**Kick-off: folding 30-litre crop-spraying quadcopter**

Our customer rents spraying aircraft to farms by the day. Renters load them into pickups, knock them about and return them dirty. The firm needs an electric quadcopter that folds for transport and survives this.

**What it must do**
- Carry 30 litres (30 kg) of spray and deliver at least 14 L/min. The pilot must be able to change drop size in flight.
- Hover for 6 minutes fully loaded, with full-throttle thrust of at least 1.6 times the weight.
- Show the liquid left to within a litre, because renters pay for it.
- Hold its height over the crop, warn of obstacles behind and show the pilot the view ahead.
- Fold to 1,100 x 850 x 850 mm or less. One person readies it in two minutes without tools. It must refuse to start if it isn't locked for flight.
- Weigh at most 40 kg without its battery, so that two people can lift it.
- Let the tank come out for cleaning without tools.

**What it must take**
- A 3 g landing at full load, or one that drifts with a sideways push equal to its weight.
- Knocks on its spray gear.
- Pesticide, fertiliser, dust and rain, up to 40 °C. Electronics to IP67.

**What it must fit**
The customer's battery: 10 kg, 14 cells, 51.8 V, 30 Ah. It is 240 mm wide, with a groove down each side, a head that can carry its weight and has lugs to hold it down by, and blade contacts.

**Making it**
We expect 2,000 a year. It is a middle-priced machine: cost matters, but a day out of service matters more. We mould plastics and die-cast light metal. We have no carbon lay-up, and our presses run glass-filled plastics but not carbon-filled ones.

# The design

## Seventy-three kilograms in the air

Liquid and battery weigh 40 kg. I budget 29.8 kg for the rest, but pieces and cables add up to about 33 kg, so I size everything for 73 kg.

- **Hover:** 73 x 9.81 / 4 = 179 N a rotor, or 180 N as the rotors lean by up to 5°.
- **Landing at 3 g:** 537 N a foot, and 10 x 3 x 9.81 = 294 N on the battery's hangers.
- **Drifting landing:** 179 N sideways a leg.

## Choices that the limits settle

A 1,050 mm rotor sweeps 0.87 m². Ideal power is 180^1.5 / √(2 x 1.2 x 0.87) = 1.67 kW. At 70% efficiency that is 2.4 kW at the shaft and about 2.6 kW from the battery. Four take 10.5 kW, and 85% of 1.55 kWh lasts 7.5 minutes.

| Choice | Taken | Alternative | Why it loses |
|---|---|---|---|
| Rotor | 1,050 mm | 800 mm | Power rises by 1,050/800 to 13.8 kW: 5.7 minutes |
| Fold | Arms swing along the body | Arms drop down | The rear hinge is 427 mm high and the arm 664 mm long: it hits the ground |
| Fold | Hinged arms | Arms that come off | Every set-up would mean joining eight heavy power leads and two hoses |
| Spray | Spinning discs | Pressure nozzles | Drop size would mean changing tips on the ground |
| Liquid left | Three load cells | One level probe | At 10° of pitch, a probe at one end of the 380 mm tank can be about 5 L out |

## Frame and arm hinges

Two 70 x 25 x 4 mm box beams run beside the tank. The flight controller is to hold each rotor to 340 N. On the 682 mm front arm that gives 232 N m, less 19 N m for the arm's own weight: 213 N m at the hinge. The arm stands 48° off the beam, and its pin lies 62 mm outside the beam's middle, so about 180 N m twists the beam. Even without help from the cross members, the closed box bears only 180,000 / (2 x 21 x 66 x 4) = 16 MPa in shear between its holes. An open channel of the same wall would see about 310 MPa and yield. The edge of a small hole in the box sees about 4 x 16 = 64 MPa, against a yield of 240; the 24 mm cable holes take a third of its height and have to be worked out.

The arms are 50 x 46 mm carbon tubes, bought cut. Where one leaves its sleeve it bears 340 x 578 / 3,480 = 57 MPa.

Each hinge has two 15 mm stub pins instead of one long pin, which leaves the middle free for leads and hose. The bushes' middles are 72 mm apart, so each takes 213 / 0.072 = 3.0 kN, or 22 MPa.

## Locks that report when they are open

A 114 mm handle and a 68 mm link pull each arm against a stop and rest 4° past centre. Disc springs in the link put 1.2 kN on it and lose only about an eighth with 0.1 mm of wear; I estimate that flight asks 0.8 kN. A spring leaf snaps over the handle. A magnet in the handle's tip works a switch in the tube, so an open lock blocks starting. The rear arms fold first, because their rotors cross the front arms' path.

## Rotor drive

Hover at about 3,020 rpm needs 2,400 / 316 = 7.6 N m. The direct-drive motor gives 9.3 N m lasting and 15 N m peak. At 105 rpm/V the rating takes 102 A a phase, within the controller's 110 A. Two 6002 bearings carry the shaft. The motor's bolts clamp steel sleeves, not the nylon deck.

The blades fold on 10 mm shoulder screws. I estimate 5.5 kN of pull at peak: 5,500 / (2 x 78.5) = 35 MPa in double shear. Glass-filled nylon is weaker than carbon-filled, so each blade root is moulded round a die-cast tang.

## From tank to drop

The tank stands on the load cells by its own weight. A clear cross under it feeds two pumps. Each passes 8 L/min at about 0.8 bar, which is 11 W in the liquid from a 30 W motor.

An 86 mm disc at 12,000 rpm has a rim speed of 54 m/s. Flinging 0.133 kg/s at that speed takes 390 W of the motor's 500 W. A 100 mm disc would need 525 W.

Each nozzle hangs on a rubber-damped hinge that slips at about 5 N m, or 27 N at the disc, so a knock across the arm swings it aside, by up to 50° either way. A knock along the arm isn't relieved: the stalk needs a second damped hinge, square to this one and within the stalk's present length, as the folded disc hangs close above the skid's foot. Its slip and weight have to be worked out.

## Landing gear

Each skid is one bent tube, 28.6 x 1.6 mm. The front bend reaches 109 mm ahead of the foot, so a 3 g landing gives at most 537 x 109 / 866 = 68 MPa there, and the tube yields at 240. Two cross ties hold the skids together.

## Power and leads

Four motors at their rating draw 4 x 68 A, and the rest about 23 A: 295 A at 51.8 V, under the socket's 300 A. Once the battery falls below about 51 V, the same power takes more than that, so the flight controller must cap the lasting current at 300 A. Two copper bars, 19 x 3 mm, carry the 295 A at 5.2 A/mm². The arms' leads run through beams, hinges and tubes. The motors have a data bus of their own, with a back-up wire to each controller. Two radars and a tilting camera cover height, rear and front.

## Materials and processes

| Pieces | Material | Process, and what it asks |
|---|---|---|
| Beams, cross members | 6061-T6 | Extruded, sawn, drilled: constant section |
| Hinge roots, sleeves, handles, skid fittings, motor bases, fan caps, hub plates | A380 | Die-cast, mostly with 1 to 2° of draft; fits machined |
| Skid bows, ties | 6061-T6 tube | Bent; sawn |
| Trays, cell plates | 5052-H32 | Laser-cut; one bend in the tail tray |
| Blades | PA6-GF30 on A380 tang | Moulded round the tang, which keeps walls even |
| Motor mounts, controller trays, nozzle stalks and plates, battery guides | PA6-GF30 | Moulded; mounts and stalks need slides |
| Nozzle housings | 6063-T6 | Extruded: the liquid channel comes free |
| Covers | ASA | Moulded, 2.2 mm walls, snap legs on the hoods |
| Tank | HDPE | Rotationally moulded, 3 mm wall, rounded corners |
| Lids, collars | PP | Moulded |
| Latches, spray discs | Acetal | Moulded |
| Sump cross, sight glass | Copolyester | Moulded clear; the cross's threads turned |
| Shafts, hinge pins | Stainless 303 | Turned |
| Arm clips; feet | TPU; EPDM | Moulded |

Motor sets, controllers, pump and atomiser motors, radars, camera, load cells and plugs are bought.

## Assembly and service

Frame first, then skids, hinge roots and battery guides. Arms are built on the bench with motor, controller and nozzle, then pinned on. Trays and potted electronics follow, then the tank, the snap-on hoods and the propellers. To free the tank, the user takes out the battery, parts two push-in hoses and one plug, opens the catches that are still to be added, and lifts. Fuses are changed from above, with the tail hood unsnapped.

## Check against the brief

| Target | Verdict |
|---|---|
| 30 L | To be tested; about 32 L by estimate |
| 14 L/min | To be tested; 16 L/min by estimate, with the pumps at their limit |
| Drop size in flight | To be tested; set by disc speed |
| 6 minutes' hover | To be tested; 7.5 by sum |
| Thrust 1.6 x weight | Missed in strength until the arm sleeves are thicker: 1.6 takes 286 N a rotor and 286 x 0.682 - 19 = 176 N m at the hinge, or up to 160 x 176 / 213 = 132 MPa, over the 107 allowed. The thrust itself is to be tested; up to 1.9, at 340 N a rotor |
| Liquid to a litre | To be tested |
| Height, obstacles, view | To be tested; sensors fitted |
| Folded size | Met: about 985 x 735 x 752 mm, blades folded along the arms |
| Two-minute set-up, start interlock | To be tested |
| 40 kg | Met: about 33 kg, though over my own budget |
| Tank out without tools | Not shown yet: hoses and plug part by hand, but the catches, which must too, aren't in the model |
| Landings, knocks | Missed for knocks along the arm, which nothing relieves yet, and for the tank, which only its weight holds down; the rest to be tested |
| Chemicals, 40 °C | To be tested |
| IP67 | To be tested; the lamp boards, which lacquer alone wouldn't keep dry, are cast in clear resin, 1 mm thick at their edges and 2 mm or more on their faces; the other boards are potted, and bought modules are ordered to IP67 |
| Battery | Width met: 242 mm between the guides; fit of rails, catches and contacts to be tested |
| 2,000 a year, own trades | Met: volume pieces moulded or cast, carbon tube bought |
| Cost, days out of service | Not costed, and repair times not estimated; both are due before release |

Weak spots:
- By estimate the arm sleeve comes close to its 160 MPa yield at full thrust. It must be thickened where it bears most, until it sees no more than 160 / 1.5 = 107 MPa, which costs some weight. Where that is, and how much metal fits there beside the lock and the root, have to be worked out. The first castings must be loaded to 1.5 x 213 = 320 N m and checked for set.
- Blade roots must be pulled to twice their peak load.
- The tank isn't latched, so that it can be weighed; only its weight holds it down. A gust or a hard tilt could throw it off, so it needs catches that open by hand and have a little play, to leave the load cells free. Where they can grip, clear of the folded arms and the lids, and what pull they must hold have to be worked out.

The model that follows doesn't have the thicker sleeves, the tank's catches or the second nozzle hinge yet. I won't release it for flight before the first two are in and tested and the blade roots have held their pull; the hinge must follow before renters get it.

design.py (build123d, millimetres) builds the pieces and their assembly, and ends with product, the parts list, where each made piece names the folder of its shop programs. Its other words: bodies: what moves as one, the first standing still; joins: how the copies of a body hold; joints: a tree, each at 0 in the pose drawn; stops: copies that meet at the end of a range; loops: pins that close a linkage; cables: drawn only; order: each copy with the way it comes from, and how far; show: about six seconds of the product at work; limbs: a latch, tab or flap that bends as part of its piece; carries: the load of its use; yearly: how many are made in a year; spec: the ratings, loads, sizes and flows of such a product; drives: what moves each axis; tools: tool points with their payload; balances: it walks, flies, swims or balances. Part 1 of 6:

FILE: design.py
"""The nose points to -x."""

import math
from collections import namedtuple
from functools import cache

from build123d import *


CUT, KEEP = Mode.SUBTRACT, Mode.INTERSECT
SIDES = (-1, 1)  # left, right
X, Y, Z = Vector(1, 0, 0), Vector(0, 1, 0), Vector(0, 0, 1)
DRAFT = 1  # degrees, on moulded and die-cast walls
CORE_DRAFT = 2  # in the pockets of die castings
SEAT_DRAFT = 0.6  # on ribs, and where a piece seats
CLEAR = {3: 3.4, 4: 4.5, 5: 5.5, 6: 6.6, 8: 8.4}  # clearance holes
PITCH = {3: 0.5, 4: 0.7, 5: 0.8, 6: 1, 8: 1.25, 10: 1.5}
LEAD_IN = 0.8  # countersink of a reamed bore, over its diameter
POWDER_T = 0.06  # the coat on the frame's metal


def sin(angle):
    return math.sin(math.radians(angle))


def cos(angle):
    return math.cos(math.radians(angle))


def tan(angle):
    return math.tan(math.radians(angle))


def polar(radius, angle):
    return radius * cos(angle), radius * sin(angle)


def spot(place, *point):
    """Where a point of a placed piece lies."""
    return (place * Pos(*point)).position


def way(place, direction):
    return spot(place, *direction) - place.position


def aim(at, direction):
    """The place whose z axis stands at a point and looks in a direction."""
    return Plane(Vector(at), z_dir=Vector(direction)).location


# ---------------------------------------------------------------- sketches and features
def outline(*corners):
    """A closed sketch through corners (u, v) or (u, v, radius)."""
    if sum(a[0] * b[1] - a[1] * b[0] for a, b in zip(corners, corners[1:] + corners[:1])) < 0:
        corners = corners[::-1]
    points, runs = [Vector(c[0], c[1]) for c in corners], []
    for k, corner in enumerate(corners):
        here = points[k]
        if len(corner) == 2 or not corner[2]:
            runs.append([here])
            continue
        back, on = (points[k - 1] - here).normalized(), (points[(k + 1) % len(points)] - here).normalized()
        half, radius = back.get_angle(on) / 2, corner[2]
        runs.append([here + back * (radius / tan(half)), here + (back + on).normalized() * (radius / sin(half) - radius), here + on * (radius / tan(half))])
    edges = []
    for run, following in zip(runs, runs[1:] + runs[:1]):
        if len(run) == 3:
            edges.append(Edge.make_three_point_arc(*run))
        if (run[-1] - following[0]).length > 1e-6:
            edges.append(Edge.make_line(run[-1], following[0]))
    return Face(Wire(edges))


def rect(u0, u1, v0, v1, radius=0):
    return outline((u0, v0, radius), (u1, v0, radius), (u1, v1, radius), (u0, v1, radius))


def oblong(length, width, radius=0, at=(0, 0)):
    return rect(at[0] - length / 2, at[0] + length / 2, at[1] - width / 2, at[1] + width / 2, radius)


def disc(d, at=(0, 0)):
    return Face(Wire.make_circle(d / 2, Plane(origin=(*at, 0))))


def hexagon(flats):
    return outline(*[polar(flats / 2 / cos(30), 60 * k) for k in range(6)])


def mirrored(*half):
    """The corners of a sketch that is symmetric about its u axis."""
    return [*half, *[(c[0], -c[1], *c[2:]) for c in reversed(half) if c[1]]]


def swept(sketch, plane, start, end, draft, mode):
    """Extrudes a sketch that lies on a plane from one height to another."""
    sketch = sketch if end > start else sketch.mirror(Plane.XZ)
    sketch = sketch if sketch.normal_at().Z > 0 else -sketch
    with BuildPart(mode=Mode.PRIVATE) as feature:
        extrude(sketch, amount=abs(end - start), dir=Z, taper=draft)
    add(plane.offset(start).location * Rot(0 if end > start else 180, 0, 0) * feature.part, mode=mode)


def along_x(sketch, x0, x1, draft=0, mode=Mode.ADD):
    """Extrudes a sketch in (y, z) from x0 to x1; with draft it narrows on the way."""
    swept(sketch, Plane.YZ, x0, x1, draft, mode)


def along_y(sketch, y0, y1, draft=0, mode=Mode.ADD):
    """The same for a sketch in (x, z)."""
    swept(sketch, Plane.XZ, -y0, -y1, draft, mode)


def along_z(sketch, z0, z1, draft=0, mode=Mode.ADD):
    """The same for a sketch in (x, y)."""
    swept(sketch, Plane.XY, z0, z1, draft, mode)


def from_parting(sketch, reach, draft=SEAT_DRAFT):
    """A body that narrows both ways from y = 0."""
    with BuildPart() as body:
        for side in SIDES:
            along_y(sketch, 0, side * reach, draft)
    return body.part


def block(x0, x1, y0, y1, z0, z1, mode=Mode.ADD):
    along_z(rect(x0, x1, y0, y1), z0, z1, mode=mode)


def rod(start, end, d, draft=0, mode=Mode.ADD):
    """A round boss or cored hole, d across at its start."""
    run = Vector(end) - Vector(start)
    plane, tip = Plane(Vector(start), z_dir=run), d / 2 - run.length * tan(draft)
    add(Solid.make_cone(d / 2, tip, run.length, plane) if draft else Solid.make_cylinder(d / 2, run.length, plane), mode=mode)


def turned(*profile, at=Location(), mode=Mode.ADD):
    """Revolves corners (radius, z) about the z axis of a place."""
    revolve(at * (Plane.XZ * outline(*profile)), Axis(at.position, way(at, Z)), mode=mode)


# A hole that is drilled in a jig. thread: the depth that is tapped to d; ream: it is reamed to d; sink: its countersink.
Bore = namedtuple("Bore", "at along d depth thread ream sink pitch", defaults=(0, False, 0, 0))


def drill_size(bore):
    if bore.ream:
        step = 0.1 if bore.d < 13 else 25.4 / 64
        return round(round((bore.d - 0.2) / step) * step, 3)
    return round(bore.d - (bore.pitch or PITCH[bore.d]), 1) if bore.thread else bore.d


def drilled(bores):
    for bore in bores:
        core = drill_size(bore) / 2 if bore.thread else bore.d / 2
        mouth = [(bore.sink / 2, -0.5), (bore.sink / 2, 0), (bore.d / 2, (bore.sink - bore.d) / 2)] if bore.sink else [(bore.d / 2, -0.5)]
        thread = [(bore.d / 2, bore.thread), (core, bore.thread)] if bore.thread else []
        turned((0, -0.5), *mouth, *thread, (core, bore.depth), (0, bore.depth + core / tan(59)), at=aim(bore.at, bore.along), mode=CUT)


def facet(a, b, c):
    """A flat face through three corners, as a point and its normal."""
    return Vector(a), (Vector(b) - Vector(a)).cross(Vector(c) - Vector(a)).normalized()


def lean(point, normal):
    return Vector(point), Vector(normal).normalized()


def faceted(inside, facets, radius, wall=0.0, both=True):
    """The convex body round a point that the facets (and their mirror images in y) bound, with rounded edges; with wall, its skin lies that much further in."""
    core = Solid.make_box(1600, 1600, 1600, Plane(Vector(inside) - Vector(800, 800, 800)))
    for point, normal in facets:
        normal = normal if normal.dot(point - Vector(inside)) > 0 else -normal
        for side in (1, -1) if both and abs(normal.Y) > 1e-6 else (1,):
            at, out = Vector(point.X, side * point.Y, point.Z), Vector(normal.X, side * normal.Y, normal.Z)
            core = core.split(Plane(at - out * radius, z_dir=out), Keep.BOTTOM)
    return core.offset_3d([], radius - wall, kind=Kind.ARC)


# ---------------------------------------------------------------- frame
FRAME_MIDDLE, FRAME_SLOPE = (65, 0, 480), 12  # hinges and clips are symmetric about this point
BEAM_H, BEAM_W, BEAM_WALL, BEAM_OUT, BEAM_ENDS = 70, 25, 4, 182, (-337, 312)
BEAM_IN, BEAM_Y = BEAM_OUT - BEAM_W, BEAM_OUT - BEAM_W / 2
PIN_ALONG, PIN_Y, FOLD_TILT, ARM_ANGLE, FOLD = 257, 232, 7, 48, 130
ROOT_BACK, ROOT_BASE, ROOT_HALF, FORK_HALF = PIN_Y - BEAM_OUT, 7, 38, 30.6
ROOT_BOLTS, BOLT_SPREAD, CABLE_X, CABLE_HOLE = (-22, 30), 16, 4, 24
ROOT_DOWELS, DOWEL = (-24, 32), (5, 10)  # a round dowel sets each root on its beam and a diamond pin clocks it
CROSS_W, CROSS_H, CROSS_HOLES = 18, 46, (22, 100)  # cross members
TIE_ALONG, TIE_D = 150, 15.875
CLIP_ALONG, CLIP_SCREWS = 53, [(x, z) for x in (-20, 20) for z in (-25, 25)]
GUIDE_X, GUIDE_Z, GUIDE_SCREWS = 248, (412, 482), [(x, z) for x in (-10, 10) for z in (428, 462)]  # battery guides
WHIP_ALONG = -203
# Under each beam, P-clips hold the load cell's lead, and the elbow at which the tank's hose comes off. Each kind: bore, width, places along the beam
LEAD_CLIP, ELBOW_CLIP, P_CLIP_T, LEAD_Y, ELBOW_Y = (3, 9.5, (-163, -44, 81)), (17, 12.5, (144,)), 1.2, 176, 188
frame_at = Pos(*FRAME_MIDDLE) * Rot(0, FRAME_SLOPE, 0)
ARMS = [(-1, -1), (-1, 1), (1, -1), (1, 1)]  # (end, side): front left, front right, rear left, rear right


def hinge_place(end, side):
    """A root's place: z along its pin, x toward its end of the aircraft, y toward the beam."""
    turn = {(1, -1): Rot(), (1, 1): Rot(180, 0, 0), (-1, -1): Rot(0, 180, 0), (-1, 1): Rot(0, 0, 180)}[end, side]
    return Pos(spot(frame_at, end * PIN_ALONG, side * PIN_Y, 0)) * Rot(0, -FOLD_TILT, 0) * turn


def on_beam(point):
    """Along and across the beams, for a point of the product."""
    local = spot(frame_at.inverse(), *point)
    return local.X, local.Z


hinges_at = [hinge_place(*arm) for arm in ARMS]
front_cross, rear_cross = spot(hinges_at[0], ROOT_BOLTS[0], 0, 0), spot(hinges_at[2], ROOT_BOLTS[1], 0, 0)
CROSSES = [(-250, front_cross.Z), (front_cross.X, front_cross.Z), (rear_cross.X, rear_cross.Z)]
PORTS = [(k * BOLT_SPREAD * sin(FOLD_TILT), k * BOLT_SPREAD * cos(FOLD_TILT)) for k in SIDES]  # screw ports, in line with the roots' bolts
FRAME_BOLTS = [*(on_beam((CROSSES[0][0] - u, 0, CROSSES[0][1] + v)) for u, v in PORTS), (TIE_ALONG, 0)]
BEAM_BOLTS = [*FRAME_BOLTS, *(on_beam(spot(hinge, x, 0, k * BOLT_SPREAD)) for hinge in hinges_at[::2] for x in ROOT_BOLTS for k in SIDES)]
BEAM_DOWELS = [on_beam(spot(hinge, x, 0, 0)) for hinge in hinges_at[::2] for x in ROOT_DOWELS]
CRUSH_D, CRUSH_WALL, CRUSH_L = 9.525, 1.6, BEAM_W - BEAM_WALL  # a sleeve on each of these keeps it from denting the beam


def through_beam(place, d):
    return Bore((place[0], -BEAM_W / 2, place[1]), Y, d, BEAM_W + 1)


def tapped_wall(place, side):
    return Bore((place[0], side * BEAM_W / 2, place[1]), Y * -side, 4, BEAM_WALL + 4, BEAM_WALL + 2)


BEAM_HOLES = [
    *(through_beam(on_beam(spot(hinge, CABLE_X, 0, 0)), CABLE_HOLE) for hinge in hinges_at[::2]),
    *(through_beam(place, CLEAR[6]) for place in BEAM_BOLTS),
    Bore((WHIP_ALONG, 0, -BEAM_H / 2), Z, 6, BEAM_WALL + 4, BEAM_WALL + 2, pitch=0.75)]


def clip_hole(clip):
    """How far a P-clip's screw stands from what it holds."""
    return clip[0] / 2 + P_CLIP_T + 5


UNDER_SCREWS = [*((x, LEAD_Y - clip_hole(LEAD_CLIP)) for x in LEAD_CLIP[2]), (ELBOW_CLIP[2][0] + clip_hole(ELBOW_CLIP), BEAM_Y)]


def beam_section():
    return oblong(BEAM_W, BEAM_H, 2) - oblong(BEAM_W - 2 * BEAM_WALL, BEAM_H - 2 * BEAM_WALL, 1)


def beam_bores(side):
    """The clips screw to the outer wall; load cell and battery guide to the inner one."""
    inner = [*((CLIP_ALONG + x, z) for x, z in CLIP_SCREWS), *(on_beam((GUIDE_X + x, 0, z)) for x, z in GUIDE_SCREWS)]
    sleeves = [Bore((x, -side * BEAM_W / 2, z), Y * side, 9.7, BEAM_WALL + 1) for x, z in BEAM_BOLTS]
    dowels = [Bore((x, side * BEAM_W / 2, z), Y * -side, DOWEL[0] + 0.03, BEAM_WALL + 2, ream=True, sink=DOWEL[0] + LEAD_IN) for x, z in BEAM_DOWELS]
    under = [Bore((x, side * (y - BEAM_Y), -BEAM_H / 2), Z, 4, BEAM_WALL + 4, BEAM_WALL + 2) for x, y in UNDER_SCREWS]
    return [*BEAM_HOLES, *sleeves, *dowels, *under, *(tapped_wall((end * CLIP_ALONG + x, z), side) for end in SIDES for x, z in CLIP_SCREWS), *(tapped_wall(place, -side) for place in inner)]


def side_beam(side):
    with BuildPart() as beam:
        along_x(beam_section(), *BEAM_ENDS)
        drilled(beam_bores(side))
    return beam.part


def make_side_beam_left():
    return side_beam(-1)


def make_side_beam_right():
    return side_beam(1)


def make_crush_sleeve():
    with BuildPart() as sleeve:
        along_z(disc(CRUSH_D) - disc(CRUSH_D - 2 * CRUSH_WALL), 0, CRUSH_L)
    return sleeve.part


def cross_section():
    return oblong(CROSS_W, CROSS_H, 2) - oblong(CROSS_W - 6, 19, 3) - [disc(5, port) for port in PORTS]


CROSS_BORES = [*(Bore((end * BEAM_IN, u, v), X * -end, 6, 25, 21) for end in SIDES for u, v in PORTS),
               *(Bore((side * x, 0, CROSS_H / 2), -Z, CLEAR[4], CROSS_H + 1) for side in SIDES for x in CROSS_HOLES)]


def make_cross_member():
    with BuildPart() as member:
        along_x(cross_section(), -BEAM_IN, BEAM_IN)
        drilled(CROSS_BORES)
    return member.part


TIE_BORES = [Bore((end * BEAM_IN, 0, 0), X * -end, 6, 22, 18) for end in SIDES]


def make_tie_bar():
    with BuildPart() as bar:
        along_x(disc(TIE_D), -BEAM_IN, BEAM_IN)
        drilled(TIE_BORES)
    return bar.part


LEAF_T, LEAF_BEND, LEAF_FLARE = 0.76, 3.2, 35  # the catches of spring strip: thickness, radius and angle of their lead-in


def leaf_catch(flat, ear, tab):
    """A flat leaf with a window. Its ear (x0, x1, y) ends in a flared tab, which leads a lug in and lets a thumb lift the leaf off it."""
    (x0, x1, edge), outer, slope = ear, LEAF_BEND + LEAF_T, Vector(*polar(tab, LEAF_FLARE))
    tips = [(edge + r * sin(LEAF_FLARE) + slope.X, outer - r * cos(LEAF_FLARE) + slope.Y) for r in (outer, LEAF_BEND)]
    knees = [(edge + r * tan(LEAF_FLARE / 2), outer - r, r) for r in (outer, LEAF_BEND)]
    with BuildPart() as leaf:
        along_z(flat, 0, LEAF_T)
        along_x(outline((edge - 1, 0), knees[0], *tips, knees[1], (edge - 1, LEAF_T)), x0, x1)
    return leaf.part


# The 10 kg battery hangs by its head on the tops of two guides, whose rails run in grooves of its sides; the socket carries none of it.
# A leaf on each guide snaps over a lug on the head's front and holds the battery down on its contacts
GUIDE_W, GUIDE_DEPTH, GUIDE_WALL, GUIDE_RAIL = 48, 36, 3.6, (4.4, 43, 14)  # the rail: thickness, reach, length of its lead-in
KEEPER_Y, KEEPER_W, KEEPER_SCREWS, KEEPER_WINDOW, KEEPER_TAB = 28, 15, (424, 445), (9, 8, 1, (0, 504)), 14
KEEPER_EAR = (-KEEPER_W / 2, KEEPER_W / 2, 514)
keepers_on_guide = [Plane((end * (GUIDE_W / 2 - KEEPER_Y * tan(DRAFT)), KEEPER_Y, 0), x_dir=(-sin(DRAFT), end * cos(DRAFT), 0), z_dir=(end * cos(DRAFT), sin(DRAFT), 0)).location for end in SIDES]
GUIDE_BORES = [Bore(spot(wall, 0, z, 0), way(wall, -Z), CLEAR[3], GUIDE_WALL + 1) for wall in keepers_on_guide for z in KEEPER_SCREWS]


def battery_guide_moulding():
    """y runs from the beam into the bay."""
    with BuildPart() as guide:
        (low, top), half, (thick, reach, lead_in) = GUIDE_Z, GUIDE_W / 2, GUIDE_RAIL
        along_y(rect(-half, half, low, top, 4), 0, GUIDE_DEPTH, DRAFT)
        rim = GUIDE_DEPTH * tan(DRAFT) + GUIDE_WALL - 1
        along_y(rect(rim - half, half - rim, low + rim, top - rim, 2.5), GUIDE_DEPTH, GUIDE_WALL, DRAFT, CUT)
        fillet(guide.edges(Select.LAST).group_by(Axis.Y)[0], GUIDE_WALL / 2)
        with BuildPart(mode=Mode.PRIVATE) as rail:
            along_y(rect(-thick / 2, thick / 2, low + 1, top - 1), 1, reach, SEAT_DRAFT)
            along_x(outline((0, low), (reach, low), (reach, top - lead_in), (GUIDE_DEPTH - 1, top), (0, top)), -half, half, mode=KEEP)
        add(rail.part)
        fillet([edge for edge in guide.edges(Select.NEW) if edge.center().Y < GUIDE_DEPTH - 2 and low + 2 < edge.center().Z < top - 2], GUIDE_WALL / 3)
        for x, z in GUIDE_SCREWS:
            rod((x, 0, z), (x, GUIDE_WALL, z), CLEAR[4], mode=CUT)
    return guide.part


def make_battery_guide():
    with BuildPart() as guide:
        add(battery_guide_moulding())
        drilled(GUIDE_BORES)
    return guide.part


def battery_catch_flat():
    (x0, x1, top), low = KEEPER_EAR, KEEPER_SCREWS[0] - 7
    return outline((x0, low, 3), (x1, low, 3), (x1, top), (x0, top)) - [oblong(*KEEPER_WINDOW), *(disc(CLEAR[3], (0, z)) for z in KEEPER_SCREWS)]


def make_battery_catch():
    return leaf_catch(battery_catch_flat(), KEEPER_EAR, KEEPER_TAB)


# ---------------------------------------------------------------- arm hinges and their locks
TUBE_D, TUBE_WALL, TUBE_START = 50, 2, 38
SLEEVE_R, SLEEVE_ENDS, LUG_R, LUG_Z, LUG_FACE, STOP_B = 29, (8, 104), 17, (18.5, 30), 27, 30
CLAMP_GAP, CLAMP_SCREWS, CLAMP_Z, CLAMP_BOSS = 1, (55, 90), 30, (13, 16, 4)  # the bosses: across, high, the radius that blends them into the shell
LOCK_PIVOT, LOCK_ANCHOR, HANDLE_L, PAST_CENTRE = Vector(42, 50), Vector(88, 47.5), 114, 4  # along the arm and beside it
HANDLE_ANGLE = math.degrees(math.atan2(LOCK_ANCHOR.Y - LOCK_PIVOT.Y, LOCK_ANCHOR.X - LOCK_PIVOT.X)) - PAST_CENTRE
LOCK_KNEE = LOCK_PIVOT + Vector(*polar(HANDLE_L, HANDLE_ANGLE))
LINK_L = (LOCK_ANCHOR - LOCK_KNEE).length
LOCK_PIN, PRESSED, RUNNING = 6, 5.97, 6.1
ROOT_PIVOT = spot(Rot(0, 0, -ARM_ANGLE), *LOCK_PIVOT)
ROOT_WALL, BUSH_SEAT, HINGE_D, HINGE_BUSH = (42, 48), 39.4, 15, (17, 9, 23, 1)  # the bush: outside, length, flange, its thickness
ROOT_FACE = ROOT_BACK - ROOT_BASE
ROOT_TIP, ROOT_HEEL, HEEL_WALL = (87, 15), 49, 3  # a wall from the heel on the beam to the tip closes the fork behind the handle
STOP_RIB, STOP_RIB_T = [(ROOT_WALL[1] - 1, -7), (68, 31), (ROOT_WALL[1] - 1, ROOT_BACK - 2)], 5.6  # a rib backs the stop on the heel's wall
ROOT_PLAN = [(-37, ROOT_BACK), (ROOT_HEEL, ROOT_BACK), (*ROOT_TIP, 5), (73, -10, 11), (50, -18, 10), (8, -23, 20), (-22, -19, 18), (-38, ROOT_FACE)]
TIP_Z, PIVOT_SEAT, TIP_STEP = (25.8, 33), 35, (41.5, 31, 1.5)  # the cheeks step in to the handle: where along the root, how far beside the arm, over what length
RIB_T, RIB_CREST = 3.6, [(-38, 41), (2, 48), (40, 41)]  # the crest of the flange on the beam; the cheeks' ribs fall from it to the pin
CREST_Y = ROOT_BACK - 6  # clear of the skid's socket
ROOT_RIBS = [((-35.5, CREST_Y), (39, CREST_Y)), *(((x, CREST_Y - 0.8), end) for x, end in ((-34, (-19, -10)), (-29, (-7.5, 10.5)), (2, (0.5, 12.5)), (22, (6.5, 11)), (37.2, (37.2, -13))))]
ROOT_BORES = [*(Bore((0, 0, k * BUSH_SEAT), Z * -k, HINGE_BUSH[0], 10, ream=True, sink=HINGE_BUSH[0] + LEAD_IN) for k in SIDES),
              *(Bore((ROOT_PIVOT.X, ROOT_PIVOT.Y, k * PIVOT_SEAT), Z * -k, PRESSED, 11, ream=True, sink=LOCK_PIN + LEAD_IN) for k in SIDES),
              *(Bore((x, ROOT_BACK, 0), -Y, DOWEL[0] - 0.03, ROOT_BASE + 1, ream=True, sink=DOWEL[0] + LEAD_IN) for x in ROOT_DOWELS)]


def strip(a, b, width):
    """A rib in plan, from one point to another."""
    run = Vector(b) - Vector(a)
    return Pos(a) * Rot(0, 0, math.degrees(math.atan2(run.Y, run.X))) * rect(0, run.length, -width / 2, width / 2)


def beside_arm(distance):
    """The upright plane that lies so far beside the open arm, on its lock's side."""
    return Plane((*polar(distance, 90 - ARM_ANGLE), 0), z_dir=(*polar(1, 90 - ARM_ANGLE), 0))


def fork_room(wall=HEEL_WALL):
    with BuildPart() as gap:
        along_y(rect(-60, 100, -FORK_HALF - 1.3, FORK_HALF + 1.3), ROOT_FACE - 1.3 / tan(DRAFT), ROOT_FACE, DRAFT)
        out = (Vector(ROOT_TIP) - Vector(ROOT_HEEL, ROOT_BACK)).cross(-Z).normalized()
        split(bisect_by=Plane(Vector(ROOT_TIP) - out * wall, z_dir=out), keep=Keep.BOTTOM)
    return gap.part


def tip_step(k):
    """The room outside a cheek's stepped tip."""
    with BuildPart() as step:
        x, aside, length = TIP_STEP
        first, off = x + length, aside + length
        corner = (first, (off - first * sin(ARM_ANGLE)) / cos(ARM_ANGLE), 6)
        along_z(outline((first, 70), corner, ((off + 40 * cos(ARM_ANGLE)) / sin(ARM_ANGLE), -40), (110, -40), (110, 70)), k * (ROOT_HALF + 1), k * TIP_Z[1], 25)
    return step.part


def cheek_ribs():
    with BuildPart() as ribs:
        for a, b in ROOT_RIBS:
            along_z(strip(a, b, RIB_T), ROOT_HALF - 3.5, RIB_CREST[1][1] + 1, CORE_DRAFT)
        along_y(outline((RIB_CREST[0][0], 30), *RIB_CREST, (RIB_CREST[-1][0], 30)), -30, ROOT_BACK, mode=KEEP)
        along_x(outline((-30, 30), (-30, BUSH_SEAT - 0.4), (13, BUSH_SEAT - 0.4), (CREST_Y - 3, RIB_CREST[1][1] + 0.5), (ROOT_BACK, RIB_CREST[1][1] + 0.5), (ROOT_BACK, 30)), -60, 60, mode=KEEP)
    return ribs.part


def hinge_root_casting():
    with BuildPart() as root:
        along_z(outline(*ROOT_PLAN), -ROOT_HALF, ROOT_HALF)
        with BuildPart(mode=Mode.PRIVATE) as tips:
            for k in SIDES:
                along_y(rect(TIP_STEP[0], 120, *sorted((k * (TIP_Z[0] - 0.8), k * ROOT_HALF))), ROOT_BACK, -25, DRAFT)
            split(bisect_by=beside_arm(TIP_STEP[1]))
        add(fork_room() - tips.part, mode=CUT)
        with BuildPart(mode=Mode.PRIVATE) as wall:  # ties the cheeks and ends in the stop for the sleeve
            along_y(rect(ROOT_WALL[0] - 0.8, ROOT_WALL[1] + 0.8, -ROOT_HALF + 2, ROOT_HALF - 2), ROOT_FACE + 4, -14, DRAFT)
            along_x(outline(*mirrored((-15, 11), (4, 14), (12, ROOT_HALF), (ROOT_BACK, ROOT_HALF))), 30, 60, mode=KEEP)
            split(bisect_by=beside_arm(STOP_B))
        with BuildPart(mode=Mode.PRIVATE) as rib:
            along_y(rect(ROOT_WALL[0], ROOT_TIP[0], -STOP_RIB_T / 2, STOP_RIB_T / 2), ROOT_BACK, -14, DRAFT)
            along_z(outline(*STOP_RIB), -STOP_RIB_T, STOP_RIB_T, mode=KEEP)
        add([wall.part, rib.part])
        for k in SIDES:
            rod((0, 0, k * ROOT_HALF), (0, 0, k * BUSH_SEAT), HINGE_BUSH[2] + 3, 20)
            along_z(outline((-30, CREST_Y - 2.6, 3), (ROOT_HEEL + 3, CREST_Y - 2.6, 3), (ROOT_HEEL + 3, -11, 3), (17, -15, 3), (17, 16, 3), (-21.5, 16, 3)), k * ROOT_HALF, k * (ROOT_HALF - 3), 5, CUT)
            add(tip_step(k), mode=CUT)
            rod((ROOT_PIVOT.X, ROOT_PIVOT.Y, k * (TIP_Z[1] - 1)), (ROOT_PIVOT.X, ROOT_PIVOT.Y, k * PIVOT_SEAT), 2 * LOCK_PIN + 2, 10)
            for x in ROOT_BOLTS:
                rod((x, ROOT_FACE, k * BOLT_SPREAD), (x, ROOT_BACK, k * BOLT_SPREAD), CLEAR[6] + 0.5, CORE_DRAFT, CUT)
        along_y(rect(ROOT_WALL[0] + 0.5, ROOT_WALL[1] - 1, 3 - TIP_Z[1], TIP_Z[1] - 3, 2), ROOT_BACK, ROOT_FACE + 2, 5, CUT)  # cores the wall's foot
        ribs = cheek_ribs()
        add([ribs, ribs.mirror(Plane.XY)])
        rod((CABLE_X, ROOT_FACE, 0), (CABLE_X, ROOT_BACK, 0), CABLE_HOLE + 2, 5, CUT)
    return root.part


def make_hinge_root():
    with BuildPart() as root:
        add(hinge_root_casting())
        drilled(ROOT_BORES)
    return root.part


def half_shell(x0, x1, inner, outer, ears, gap=CLAMP_GAP):
    """Half of a tube clamp along x, on the +y side; ears: (x0, x1, half width, thickness)."""
    with BuildPart() as shell:
        along_x(disc(2 * outer), x0, x1)
        along_y(rect(x0, x1, -2 * outer, 2 * outer), gap, outer + 1, DRAFT, KEEP)
        along_y(rect(ears[0], ears[1], -ears[2], ears[2], 4), gap, gap + ears[3], CORE_DRAFT)
        along_x(disc(2 * inner), x0 - 1, x1 + 1, mode=CUT)
    return shell.part


def clamp_bosses(screws, boss, r, draft=CORE_DRAFT):
    """Tall bosses bring the screws of a half shell of radius r in line with its wall, so that they pull on it and hardly bend it."""
    (across, high, blend), seat = boss, CLAMP_GAP + boss[1]
    centre = Vector(seat + blend, math.sqrt((r + blend - 0.05) ** 2 - (seat + blend) ** 2))
    inside = centre.normalized() * (r - 1)
    with BuildPart() as bosses:
        for x, z in screws:
            root, tip = z - math.copysign(across, z), z + math.copysign(across / 2, z)
            along_y(outline((x - across / 2, root), (x + across / 2, root), (x + across / 2, tip, across / 2 - 0.1), (x - across / 2, tip, across / 2 - 0.1)), CLAMP_GAP, seat + blend, draft)
        for k in SIDES:
            above = outline((seat, k * 2 * r), (seat, k * centre.Y), (centre.X, k * centre.Y), (inside.X, k * inside.Y), (inside.X, k), (2 * r, k), (2 * r, k * 2 * r))
            along_x(above + disc(2 * blend, (centre.X, k * centre.Y)), screws[0][0] - across, screws[-1][0] + across, mode=CUT)
    return bosses.part


def clamp_band(x0, x1, r):
    """A raised band round a half shell."""
    with BuildPart() as band:
        along_x(disc(2 * r), x0, x1)
        along_y(rect(x0, x1, -2 * r, 2 * r), CLAMP_GAP, r + 1, CORE_DRAFT, KEEP)
    return band.part


# The arm's 215 N m ask 3 kN a screw. At 4 kN the roots of the bosses bear 70 MPa, 150 at the highest, and the die casting yields at 160
SLEEVE_SCREWS, SLEEVE_BAND = [(x, k * CLAMP_Z) for x in CLAMP_SCREWS for k in SIDES], (CLAMP_SCREWS[1] + CLAMP_BOSS[0] / 2 + 2, SLEEVE_ENDS[1] + 0.5, SLEEVE_R + 2.5)
EARS = (CLAMP_SCREWS[0] - 7, CLAMP_SCREWS[1] + 7, CLAMP_Z + 7, 4)


def sleeve_half(start):
    with BuildPart() as half:
        add([half_shell(start, SLEEVE_ENDS[1], 1.5, SLEEVE_R, EARS), clamp_band(*SLEEVE_BAND)])
        add(clamp_bosses(SLEEVE_SCREWS, CLAMP_BOSS, SLEEVE_R))
        along_x(disc(TUBE_D), 0, 2 * SLEEVE_ENDS[1], mode=CUT)
    return half.part


FORK_GAP, FORK_OUT, ANCHOR_PIN_L = 3.7, 7.4, 14
LUG_WEB, WEB_TOP = [(8.8, 11.5, 1), (62, 11.5, 1), (44.4, 28.5, 6), (8.8, 28.5)], 28  # a pocketed web carries each lug into the shell
WEB_POCKETS = [[(12.4, 14.6), (21.4, 14.6), (21.4, 24), (12.4, 24)], [(24, 14.6), (33, 14.6), (33, 24), (24, 24)], [(35.6, 14.6), (53, 14.6), (43, 24), (35.6, 24)]]
LUG_RELIEF = [(10, 18), (14, 21.5), (TUBE_START + 2, 21.5)]  # past its eye a lug is cored from inside, so that the shell's edge stays whole and takes its pull
LUG_SHOULDER = [(10, LUG_R + 1), (10, WEB_TOP - 0.5), (-LUG_R, LUG_R - 4, LUG_R - 1)]  # the lug's back rises to the top of its web
GUSSET_X, GUSSET_RAKE = 31, 35  # a gusset runs from each lug to the clamp's ear, raked to pass the root's cheek
GUSSET_Z, GUSSET_TOP, GUSSET_FOOT = EARS[2] - 1, (11, 10), CLAMP_GAP + 0.3  # its outer face; its top at the shell and there, and its foot there
LINING_D = 46.6  # between the lugs the shell is thicker inward, and still lets the lock's sensor into the tube
SLEEVE_RIBS, CAP_RIBS = (73, 15, (11, 17)), (66, 72.5, 79)  # on the sleeve: middle, length, heights; round the cap
LOCK_PAD, LOCK_SCREWS = (83, 103, 25, 34, 12.6), [(88, 30), (98, 30)]  # the safety catch's seat: x0, x1, y0, y1, z
catch_on_arm = Pos(0, LOCK_PAD[2], LOCK_PAD[4]) * Rot(-DRAFT, 0, 0) * Pos(0, -LOCK_PAD[2], 0)
SLEEVE_BORES = [*(Bore((0, 0, k * LUG_Z[1]), Z * -k, HINGE_D - 0.03, LUG_Z[1] - LUG_Z[0] + 1.5, ream=True, sink=HINGE_D + LEAD_IN) for k in SIDES),
                *(Bore((x, CLAMP_GAP, z), Y, 5, CLAMP_BOSS[1] + 1, CLAMP_BOSS[1] - 2) for x, z in SLEEVE_SCREWS),
                *(Bore(spot(catch_on_arm, x, y, 0), way(catch_on_arm, -Z), 3, 10, 7) for x, y in LOCK_SCREWS),
                Bore((LOCK_ANCHOR.X, LOCK_ANCHOR.Y, FORK_OUT - 0.4), -Z, PRESSED, 2 * FORK_OUT + 1, ream=True, sink=LOCK_PIN + LEAD_IN)]


def lug_room():
    with BuildPart() as gap:
        along_y(rect(-30, TUBE_START + 8, -LUG_Z[0] - 0.4, LUG_Z[0] + 0.4), -LUG_R - 1, LUG_R + 1.5, DRAFT)
    return gap.part


def lug_web(k):
    with BuildPart() as web:
        along_y(outline(*[(x, k * z, *radius) for x, z, *radius in LUG_WEB]), CLAMP_GAP + 1, WEB_TOP, 1.5)
        for pocket in WEB_POCKETS:
            along_y(outline(*[(x, k * z, 1.5) for x, z in pocket]), WEB_TOP, 15, 3, CUT)
        block(0, 70, 0, WEB_TOP, -LUG_FACE, LUG_FACE, KEEP)
        along_x(disc(2 * SLEEVE_R - 2), 0, 70, mode=CUT)
    return web.part


def ear_gusset(k):
    with BuildPart() as gusset:
        inside = TUBE_D / 2 + 0.5
        section = [(CLAMP_GAP, inside), (CLAMP_GAP, LUG_Z[1]), (GUSSET_FOOT, GUSSET_Z), (GUSSET_TOP[1], GUSSET_Z - 0.3), (GUSSET_TOP[0], inside)]
        along_x(outline(*[(y, k * z) for y, z in section]), 0, CLAMP_SCREWS[0])
        split(bisect_by=Plane((GUSSET_X, CLAMP_GAP, k * LUG_Z[1]), z_dir=(1, -tan(GUSSET_RAKE), -k)))
    return gusset.part


def sleeve_lining():
    with BuildPart() as lining:
        along_y(rect(SLEEVE_ENDS[0] + 1, TUBE_START - 0.8, -SLEEVE_R, SLEEVE_R), TUBE_D / 2 + 1, 6, DRAFT)
        along_x(disc(TUBE_D + 2) - disc(LINING_D), 0, TUBE_START, mode=KEEP)
    return lining.part


def arm_sleeve_casting():
    with BuildPart() as sleeve:
        add(sleeve_half(SLEEVE_ENDS[0]))
        along_x(disc(2 * SLEEVE_BAND[2] + 2) - disc(2 * SLEEVE_R) - rect(-40, LOCK_PAD[2] - 1, -40, 40), SLEEVE_BAND[0] - 1, SLEEVE_BAND[1] + 1, mode=CUT)  # the band ends short of the catch
        with BuildPart(mode=Mode.PRIVATE) as lugs:
            along_z(outline((-LUG_R, -LUG_R, LUG_R - 1), (12, -LUG_R, 10), (TUBE_START + 1, 5), (TUBE_START + 0.2, LUG_R + 1), *LUG_SHOULDER), -LUG_FACE, LUG_FACE)
            gap = lug_room()
            add(gap, mode=CUT)
            extrude(gap.faces().sort_by(Axis.Y)[-1], WEB_TOP - LUG_R, taper=-DRAFT, mode=CUT)
            along_y(outline(*mirrored(*LUG_RELIEF)), -LUG_R - 1, LUG_R + 2, DRAFT, CUT)
            with BuildPart(mode=Mode.PRIVATE) as seat:
                along_x(disc(TUBE_D + 1) + rect(-30, CLAMP_GAP, -35, 35), 0, 60)
                split(bisect_by=Plane((TUBE_START - 0.5, 0, 0), z_dir=(*polar(1, -CORE_DRAFT), 0)))
            add(seat.part, mode=CUT)
        add([lugs.part, sleeve_lining(), *(lug_web(k) for k in SIDES), *(ear_gusset(k) for k in SIDES)])  # the lugs' ends stop the tube
        for k in SIDES:
            rod((0, 0, k * LUG_FACE), (0, 0, k * LUG_Z[1]), HINGE_D + 10, 5)
            rod((0, 0, k * LUG_Z[1]), (0, 0, k * (LUG_Z[0] + 1.6)), HINGE_D - 0.7, CORE_DRAFT, CUT)
        for x, z in SLEEVE_SCREWS:  # cored for the tap drill
            rod((x, CLAMP_GAP, z), (x, CLAMP_BOSS[1] - 1, z), 3.7, CORE_DRAFT, CUT)
        along_y(rect(11, 45, -7, 7, 3), TUBE_D / 2 + 0.5, STOP_B - 2 * POWDER_T, CORE_DRAFT)  # stop pad; the powder on both faces closes the gap
        with BuildPart(mode=Mode.PRIVATE) as fork:  # takes the link's eye
            along_z(outline((LOCK_ANCHOR.X - 14, 25.5), (LOCK_ANCHOR.X + 12, 25.5), (LOCK_ANCHOR.X + 6.5, LOCK_ANCHOR.Y + 7, 6), (LOCK_ANCHOR.X - 6.5, LOCK_ANCHOR.Y + 7, 6)), -12, 12)
            along_y(rect(60, 120, -FORK_OUT, FORK_OUT), 25.5, 60, DRAFT, KEEP)
            along_y(rect(60, 120, -FORK_GAP - 0.2, FORK_GAP + 0.2), 58, SLEEVE_R + 0.5, DRAFT, CUT)
        add(fork.part)
        along_y(rect(*LOCK_PAD[:2], FORK_GAP + 0.5, LOCK_PAD[4], 1), *LOCK_PAD[2:4], DRAFT)
        middle, length, heights = SLEEVE_RIBS
        for z in heights:  # short ribs on its back
            crown = math.sqrt(SLEEVE_R ** 2 - z ** 2)
            for k in SIDES:
                along_y(oblong(length, 2.8, 1, (middle, k * z)), crown - 2, crown + 2.5, CORE_DRAFT)
    return sleeve.part


def make_arm_sleeve():
    with BuildPart() as sleeve:
        add(arm_sleeve_casting())
        drilled(SLEEVE_BORES)
    return sleeve.part


PIN_SEAT, PIN_HEAD, PIN_GROOVE, PIN_END = BUSH_SEAT + HINGE_BUSH[3] + 0.1, (20, 2.5), (12, 16.85, 18.2), 14.8  # groove for a DIN 6799 clip 12


def make_hinge_pin():
    with BuildPart() as pin:
        r, head, (groove, low, high) = HINGE_D / 2, PIN_HEAD[0] / 2, PIN_GROOVE
        turned((0, PIN_END), (r - 0.6, PIN_END), (r, PIN_END + 0.6), (r, low), (groove / 2, low), (groove / 2, high), (r, high), (r, PIN_SEAT), (head, PIN_SEAT),
               (head, PIN_SEAT + PIN_HEAD[1]), (0, PIN_SEAT + PIN_HEAD[1]))
    return pin.part


PEG_HOLE, CAP_PEG = 6, sum(CLAMP_SCREWS) / 2  # pegs in the clamps enter holes in the tube, so that the motor can't twist


def tube_peg(x, play, d=TUBE_D, wall=TUBE_WALL):
    rod((x, d / 2 + 0.5, 0), (x, d / 2 - wall - 0.5, 0), PEG_HOLE - play, DRAFT)


def make_sleeve_cap():
    with BuildPart() as cap:
        add(sleeve_half(TUBE_START + 3))
        for x in CAP_RIBS:
            add(clamp_band(x - RIB_T / 2 - 0.2, x + RIB_T / 2 + 0.2, SLEEVE_BAND[2]) - Solid.make_cylinder(SLEEVE_R - 1, 200, Plane.YZ))
        tube_peg(CAP_PEG, 0.2)
        for x, z in SLEEVE_SCREWS:
            rod((x, CLAMP_GAP, z), (x, CLAMP_GAP + CLAMP_BOSS[1], z), CLEAR[5] + 0.8, CORE_DRAFT, CUT)
    return cap.part


HANDLE_EDGE, HANDLE_BACK, HANDLE_WALL, HANDLE_TIP = -7, 14.5, 2.7, HANDLE_L + 17
PADDLE, WAIST, HANDLE_EYE, HANDLE_BEVEL = (6, 21), (35, 10.5), (13, 25.3), 1.2  # x and half width; the eyes on the pivot: across, half width
HANDLE_NOTCH = (108, 3, 0.8)  # it sets the thumb piece off: x, width, depth
HANDLE_TOE = (TUBE_D / 2 - LOCK_PIVOT.Y - (HANDLE_TIP - 1) * sin(HANDLE_ANGLE)) / cos(HANDLE_ANGLE)  # the toe lands on the tube
MAGNET_AT = HANDLE_TIP + 4  # in the handle's lip; a Hall switch in the tube feels it only when the handle is down
SENSOR_X = round(LOCK_PIVOT.X + MAGNET_AT * cos(HANDLE_ANGLE))
HANDLE_BORES = [Bore((0, 0, HANDLE_EYE[1]), -Z, RUNNING, 2 * HANDLE_EYE[1] + 2, ream=True, sink=RUNNING + LEAD_IN), Bore((HANDLE_L, 0, 10.4), -Z, PRESSED, 23, ream=True, sink=LOCK_PIN + LEAD_IN)]

HANDLE_WINDOW, HANDLE_LUG, LUG_TIP = (13, 9, 2, (95, 0)), (94, 102, HANDLE_EDGE, HANDLE_EDGE + 2.5), 14.2  # the lug takes the safety catch
handle_on_arm = Pos(LOCK_PIVOT) * Rot(0, 0, HANDLE_ANGLE)


def handle_body(wall):
    with BuildPart() as body:
        slope = (PADDLE[1] - WAIST[1]) / (WAIST[0] - PADDLE[0])
        shift = wall * (math.hypot(1, slope) - 1) / slope
        rows = [(-7.5 - wall, PADDLE[1] - wall), (PADDLE[0] - shift, PADDLE[1] - wall, 8 - wall), (WAIST[0] - shift, WAIST[1] - wall, 10 + wall), (HANDLE_TIP - wall, WAIST[1] - wall, 4.5 - wall)]
        along_y(outline(*mirrored(*rows)), HANDLE_EDGE, HANDLE_BACK - wall, CORE_DRAFT if wall else DRAFT)
        chamfer(body.faces().sort_by(Axis.Y)[-1].edges(), HANDLE_BEVEL - wall / 4)
    return body.part


def lock_handle_casting():
    with BuildPart() as handle:
        add(handle_body(0))
        across, half = HANDLE_EYE
        with BuildPart(mode=Mode.PRIVATE) as eyes:
            along_y(oblong(across, 2 * half), HANDLE_EDGE, across / 2, DRAFT)
            along_z(outline((-across, HANDLE_EDGE), (across, HANDLE_EDGE), (across / 2 - 0.4, across / 2, 5), (0.4 - across / 2, across / 2, 5)), -half, half, mode=KEEP)
        add(eyes.part)
        add(handle_body(HANDLE_WALL), mode=CUT)
        x, width, depth = HANDLE_NOTCH
        along_y(oblong(width, 2 * PADDLE[1], at=(x, 0)), HANDLE_BACK, HANDLE_BACK - depth, 20, CUT)
        along_y(rect(HANDLE_TIP - HANDLE_WALL, HANDLE_TIP - 0.8, -5, 5), HANDLE_EDGE, HANDLE_TOE, CORE_DRAFT)
        along_y(rect(HANDLE_TIP - 2, MAGNET_AT + 5, -5.5, 5.5, 2), HANDLE_EDGE, HANDLE_EDGE + 4, CORE_DRAFT)
        rod((MAGNET_AT, HANDLE_EDGE, 0), (MAGNET_AT, HANDLE_EDGE + 2, 0), 6.3, CORE_DRAFT, CUT)
        along_y(rect(*HANDLE_LUG[:2], 9.5, LUG_TIP), *HANDLE_LUG[2:], CORE_DRAFT)
        along_y(oblong(*HANDLE_WINDOW), HANDLE_BACK, HANDLE_BACK - HANDLE_WALL, CORE_DRAFT, CUT)
    return handle.part


def make_lock_handle():
    with BuildPart() as handle:
        add(lock_handle_casting())
        drilled(HANDLE_BORES)
    return handle.part


LOCK_STRIP, LOCK_EAR, LOCK_TAB = (26.5, 33.5), (130, 147, 39), 8  # the safety catch


def lock_catch_flat():
    (low, high), (x0, x1, top), (u0, u1, v0, v1) = LOCK_STRIP, LOCK_EAR, HANDLE_LUG
    leaf = outline((LOCK_PAD[0], low, 2), (x1, low, 2), (x1, top), (x0, top), (x0, high, 2), (LOCK_PAD[0], high, 2))
    return leaf - [handle_on_arm * rect(u0 - 0.8, u1 + 0.8, v0 - 0.5, v1 + 0.3, 0.4), *(disc(CLEAR[3], at) for at in LOCK_SCREWS)]


def make_lock_catch():
    return leaf_catch(lock_catch_flat(), LOCK_EAR, LOCK_TAB)


# The link is in compression. Its eye bolt slides in the block, against four nested pairs of disc springs, which two jammed nuts squeeze by 0.8
# to 1.2 kN: flight asks 0.8 kN, and 0.1 of wear costs an eighth. At dead centre they give 0.2 more; the shut handle lies 9 beyond that at its tip,
# and is held there with 50 N. To pull the arm round, the link has a spring pin through the bolt (4.4 kN; a hand gives 0.5), which
# lies free in a slot of the block while the lock is shut, and bears on its end after 1.25.
LINK_BAR, LINK_ENDS, EYE_BOLT_L, LINK_SPRING = 12.7, (-6, 29), 55, (6.2, 12.5, 6)
LINK_PIN, LINK_PIN_AT, LINK_SLOT = (2.5, 12), 50, (5, 3.175)  # the pin stands so far from the bolt's eye
LINK_BORES = [Bore((0, 0, LINK_BAR / 2), -Z, RUNNING, LINK_BAR + 1, ream=True, sink=RUNNING + LEAD_IN), Bore((LINK_ENDS[1], 0, 0), -X, 6.2, 19)]


def make_link_block():
    with BuildPart() as link:
        along_x(oblong(LINK_BAR, LINK_BAR), *LINK_ENDS)
        drilled(LINK_BORES)
        along_z(oblong(*LINK_SLOT, LINK_SLOT[1] / 2, (LINK_L - LINK_PIN_AT, 0)), -LINK_BAR, LINK_BAR, mode=CUT)
    return link.part


# The clips hold the folded arms. Their jaws lie along the folded tube, which crosses the beam at an angle.
CLIP_SKEW, CLIP_BASE, CLIP_W, CLIP_PLATE = FRAME_SLOPE + FOLD_TILT, 4, 30, (54, 64, 5)
clip_jaws = Pos(0, 0, (PIN_ALONG - CLIP_ALONG) * tan(CLIP_SKEW)) * Rot(0, -CLIP_SKEW, 0)
CLIP_TOE = 180 - ARM_ANGLE - FOLD
CLIP_OUT = ROOT_BACK + (PIN_ALONG - CLIP_ALONG) / cos(CLIP_SKEW) * tan(CLIP_TOE)
CLIP_BACK = [(-52, 31), (-33, 22), (-26, 2), (-24, -18), (0, -29)]


def clip_post(profile, width=CLIP_W):
    with BuildPart() as post:
        along_x(outline(*profile), -60, 60)
        add(clip_jaws * post.part, mode=Mode.REPLACE)
        along_y(rect(-width / 2, width / 2, -40, 130), 0, -80, DRAFT, KEEP)
    return post.part


def clip_pocket():
    return clip_post([(1, -79), (-2, -79), (-52, -31), (-39, -24), (-27, -11), (1, -10)], CLIP_W - 10)


def clip_mouth(end):
    """Half of the tube's seat; it flares outward, as the tube lies a little askew."""
    flare = CLIP_TOE + 0.5
    r = TUBE_D / 2 + CLIP_W * tan(flare)
    with BuildPart() as mouth:
        rod((end * CLIP_W, 0, 0), (0, 0, 0), 2 * r, flare)
        along_x(outline(*mirrored((-5, r - 1.6), (-9, r - 1.2), (-34, r + 3))), end * CLIP_W, 0, flare)
    return clip_jaws * Pos(0, -CLIP_OUT, 0) * mouth.part


def make_arm_clip_left():
    with BuildPart() as clip:
        add(clip_post([(0, -89), (-CLIP_BASE, -89), (-60, -32), (-76, -30), (-76, 30), *CLIP_BACK]))
        along_y(oblong(*CLIP_PLATE), 0, -CLIP_BASE, CORE_DRAFT)
        add([clip_pocket(), *(clip_mouth(end) for end in SIDES)], mode=CUT)
        for x, z in CLIP_SCREWS:
            rod((x, 0, z), (x, -CLIP_BASE, z), CLEAR[4], mode=CUT)
    return clip.part


def make_arm_clip_right():
    return mirror(make_arm_clip_left(), Plane.XZ)


# ---------------------------------------------------------------- skids
SKID_D, SKID_WALL, SKID_SPLAY, FOOT_D, FOOT_L, FOOT_X = 28.575, 1.6, 7.3, 48, 46, 308
ARCH_Z, FRONT_LEG, BOW_TOP = 137, 58, -67
SKID_TIE_D, TEE_X, TEE_REACH = 22.225, 190, 64
skids_at = [frame_at * Pos(0, side * BEAM_Y, 0) * Rot(side * SKID_SPLAY, 0, 0) for side in SIDES]


def in_skid(x, z):
    """The point of a bow's plane that lies at that x and z."""
    along, across = on_beam((x, 0, z))
    return Vector(along, 0, across / cos(SKID_SPLAY))


def bow_corners():
    low = FOOT_D / 2
    toe, knee = in_skid(-484, low), in_skid(309, 302)
    front, rear = in_skid(-484 + cos(FRONT_LEG), low + sin(FRONT_LEG)) - toe, in_skid(309, 303) - knee
    return [(toe + front * ((BOW_TOP - toe.Z) / front.Z), 0), (toe, 84), (in_skid(-256, low), 62), (in_skid(-154, ARCH_Z), 62), (in_skid(154, ARCH_Z), 62),
            (in_skid(256, low), 62), (in_skid(480, low), 84), (knee, 62), (knee + rear * ((BOW_TOP + 10 - knee.Z) / rear.Z), 0)]


BOW = bow_corners()


def on_bow(leg, point):
    """A place on one straight of the bow: x along it, y square to the bow's plane."""
    along = (BOW[leg + 1][0] - BOW[leg][0]).normalized()
    return Plane(point, x_dir=along, z_dir=along.cross(Y)).location


def bow_at_x(leg, x):
    a, b = BOW[leg][0], BOW[leg + 1][0]
    xa, xb = (spot(skids_at[0], *p).X for p in (a, b))
    return on_bow(leg, a + (b - a) * ((x - xa) / (xb - xa)))


def skid_bow_bent():
    with BuildPart() as bow:
        with BuildLine() as path:
            FilletPolyline(*[p for p, _ in BOW], radius=[r for _, r in BOW[1:-1]])
        with BuildSketch(Plane(BOW[0][0], z_dir=BOW[1][0] - BOW[0][0])):
            Circle(SKID_D / 2)
            Circle(SKID_D / 2 - SKID_WALL, mode=CUT)
        sweep(path=path.wire())
    return bow.part


def make_foot():
    with BuildPart() as foot:
        bore = SKID_D / 2 - 0.4  # stretched over the tube
        turned((bore, -FOOT_L / 2, 1), (FOOT_D / 2, -FOOT_L / 2, 5), (FOOT_D / 2, FOOT_L / 2, 5), (bore, FOOT_L / 2, 1))
    return foot.part


# A drifting landing pries with 0.65 kN a screw. At 2 kN (1.6 N m) the roots of a strap's bosses bear 60 MPa, 135 at the highest.
# Its peg enters a hole in the bow, which can then neither slide nor turn
STRAP_L, STRAP_R, STRAP_HALF, STRAP_BOSS, STRAP_BAND = 44, 17.5, 25, (11, 10, 3), (4, 19)  # the bands at its ends: width, radius
STRAP_SCREWS = [(x, z) for x in (-10.5, 10.5) for z in (-18.5, 18.5)]


def make_tube_strap():
    with BuildPart() as strap:
        width, r = STRAP_BAND
        add(half_shell(0.5 - STRAP_L / 2, STRAP_L / 2 - 0.5, 1.5, STRAP_R, (2 - STRAP_L / 2, STRAP_L / 2 - 2, STRAP_HALF, 3)))
        add([clamp_band(*sorted((end * (STRAP_L / 2 - width), end * STRAP_L / 2)), r) for end in SIDES])
        add(clamp_bosses(STRAP_SCREWS, STRAP_BOSS, STRAP_R))
        along_x(disc(SKID_D), -STRAP_L, STRAP_L, mode=CUT)
        tube_peg(0, 0.3, SKID_D, SKID_WALL)
        for x, z in STRAP_SCREWS:
            rod((x, CLAMP_GAP, z), (x, CLAMP_GAP + STRAP_BOSS[1], z), CLEAR[4] + 0.5, CORE_DRAFT, CUT)
    return strap.part


def strap_threads(place, side):
    """The tapped holes for a strap; side: where the metal lies along the place's y."""
    return [Bore(spot(place, x, side * CLAMP_GAP, z), way(place, Y * side), 4, STRAP_BOSS[1] + 4, STRAP_BOSS[1] + 1.5) for x, z in STRAP_SCREWS]


tees_on_bow = [bow_at_x(2, -TEE_X), bow_at_x(4, TEE_X)]
TEE_SKEW = [math.degrees(math.asin(way(skids_at[0] * tee, X).Y)) for tee in tees_on_bow]  # the ties run square to the aircraft, not to the bow
TEE_BOLTS, TEE_OUT, TIE_GAP = (32, 54), 27.6, 17
# A tee and its cap make a slim sleeve, hinged along its underside. Two screws draw it shut from the inside, and the cap's peg enters a hole in the bow
TEE_L, TEE_R, TEE_DROP = 52, 17, 8  # the sleeve's middle lies so far down the bow from the tie
TEE_PIN, TEE_PIN_Z, TEE_EYE, TEE_KNUCKLE, TEE_PLAY = (3, 40), -18.6, 8.4, 10, 0.3
TEE_SCREWS, TEE_BOSS = [(x, 18.2) for x in (-13, 13)], (9.4, 9)


def tee_saddle(end):
    """The middle of the sleeve, x along the bow."""
    return Rot(0, 0, TEE_SKEW[end]) * Pos(SIDES[end] * TEE_DROP, 0, 0)


def tee_notch(x0, x1, draft):
    """Room for the other half's eye."""
    with BuildPart() as notch:
        along_y(rect(x0, x1, -2 * TEE_R, -TEE_R / 2), -3, TEE_EYE / 2 - CLAMP_GAP + TEE_PLAY, draft)
    return notch.part


def tee_shell(eyes, notches, draft):
    """Half of the sleeve, on the +y side, with its share of the hinge; the tube's seat is cut later."""
    with BuildPart() as shell:
        along_x(disc(2 * TEE_R), -TEE_L, TEE_L)
        along_y(oblong(TEE_L, 4 * TEE_R), CLAMP_GAP, TEE_R + 1, draft, KEEP)
        flare = (TEE_EYE / 2 + 3) * tan(draft)
        add([tee_notch(x0 - flare, x1 + flare, draft) for x0, x1 in notches], mode=CUT)
        for x0, x1 in eyes:
            with BuildPart(mode=Mode.PRIVATE) as eye:
                along_x(disc(TEE_EYE, (CLAMP_GAP, TEE_PIN_Z)) + outline((CLAMP_GAP, TEE_PIN_Z), (CLAMP_GAP + 2.6, TEE_PIN_Z - 3.2), (10, -12), (CLAMP_GAP, -12)), x0 - 1, x1 + 1)
                add(Pos(0, CLAMP_GAP) * from_parting(rect(x0, x1, -2 * TEE_R, 0), 10, draft), mode=KEEP)
            add(eye.part)
    return shell.part


def tee_boss(x, z):
    with BuildPart() as boss:
        r = TEE_BOSS[0] / 2
        along_y(outline((x - r, z - 2 * r), (x + r, z - 2 * r), (x + r, z + r, r - 0.1), (x - r, z + r, r - 0.1)), -4, TEE_BOSS[1] + 5, CORE_DRAFT)
    return boss.part


def boss_layer():
    return Solid.make_box(2 * TEE_L, TEE_BOSS[1], 2 * TEE_R, Plane((-TEE_L, CLAMP_GAP, 0)))


def skid_tee_casting(end):
    """y runs along the tie."""
    with BuildPart() as tee:
        saddle, half = tee_saddle(end), TEE_KNUCKLE - TEE_PLAY
        add(saddle * tee_shell([(-half, half)], [(-TEE_L, -half - 1), (half + 1, TEE_L)], abs(TEE_SKEW[end]) + CORE_DRAFT))
        for x, z in TEE_SCREWS:
            at = spot(saddle, x, CLAMP_GAP + TEE_BOSS[1] / 2, z)
            add(Pos(0, at.Y - CLAMP_GAP - TEE_BOSS[1] / 2) * tee_boss(at.X, z) & saddle * boss_layer())
        rod((0, 5, 0), (0, TEE_REACH, 0), TEE_OUT + 1, SEAT_DRAFT)
        add(saddle * Solid.make_cylinder(SKID_D / 2, 2 * TEE_L, Plane((-TEE_L, 0, 0), z_dir=X)), mode=CUT)
        rod((0, TEE_REACH, 0), (0, 0, 0), 22, 1.5, CUT)
    return tee.part


def tee_bores(end, side):
    saddle = tee_saddle(end)
    bores = [Bore((0, TEE_REACH, 0), -Y, 22.5, TEE_REACH - 4), *(Bore((0, y, TEE_OUT / 2), -Z, CLEAR[4], TEE_OUT + 1) for y in TEE_BOLTS),
             *(Bore(spot(saddle, x, CLAMP_GAP, z), way(saddle, Y), CLEAR[4], TEE_BOSS[1] + 1) for x, z in TEE_SCREWS),
             Bore(spot(saddle, -TEE_KNUCKLE, 0, TEE_PIN_Z), way(saddle, X), TEE_PIN[0] + 0.1, 2 * TEE_KNUCKLE + 1)]
    flip = lambda v: Vector(v.X, v.Y, -side * v.Z)
    return [bore._replace(at=flip(Vector(bore.at)), along=flip(bore.along)) for bore in bores]
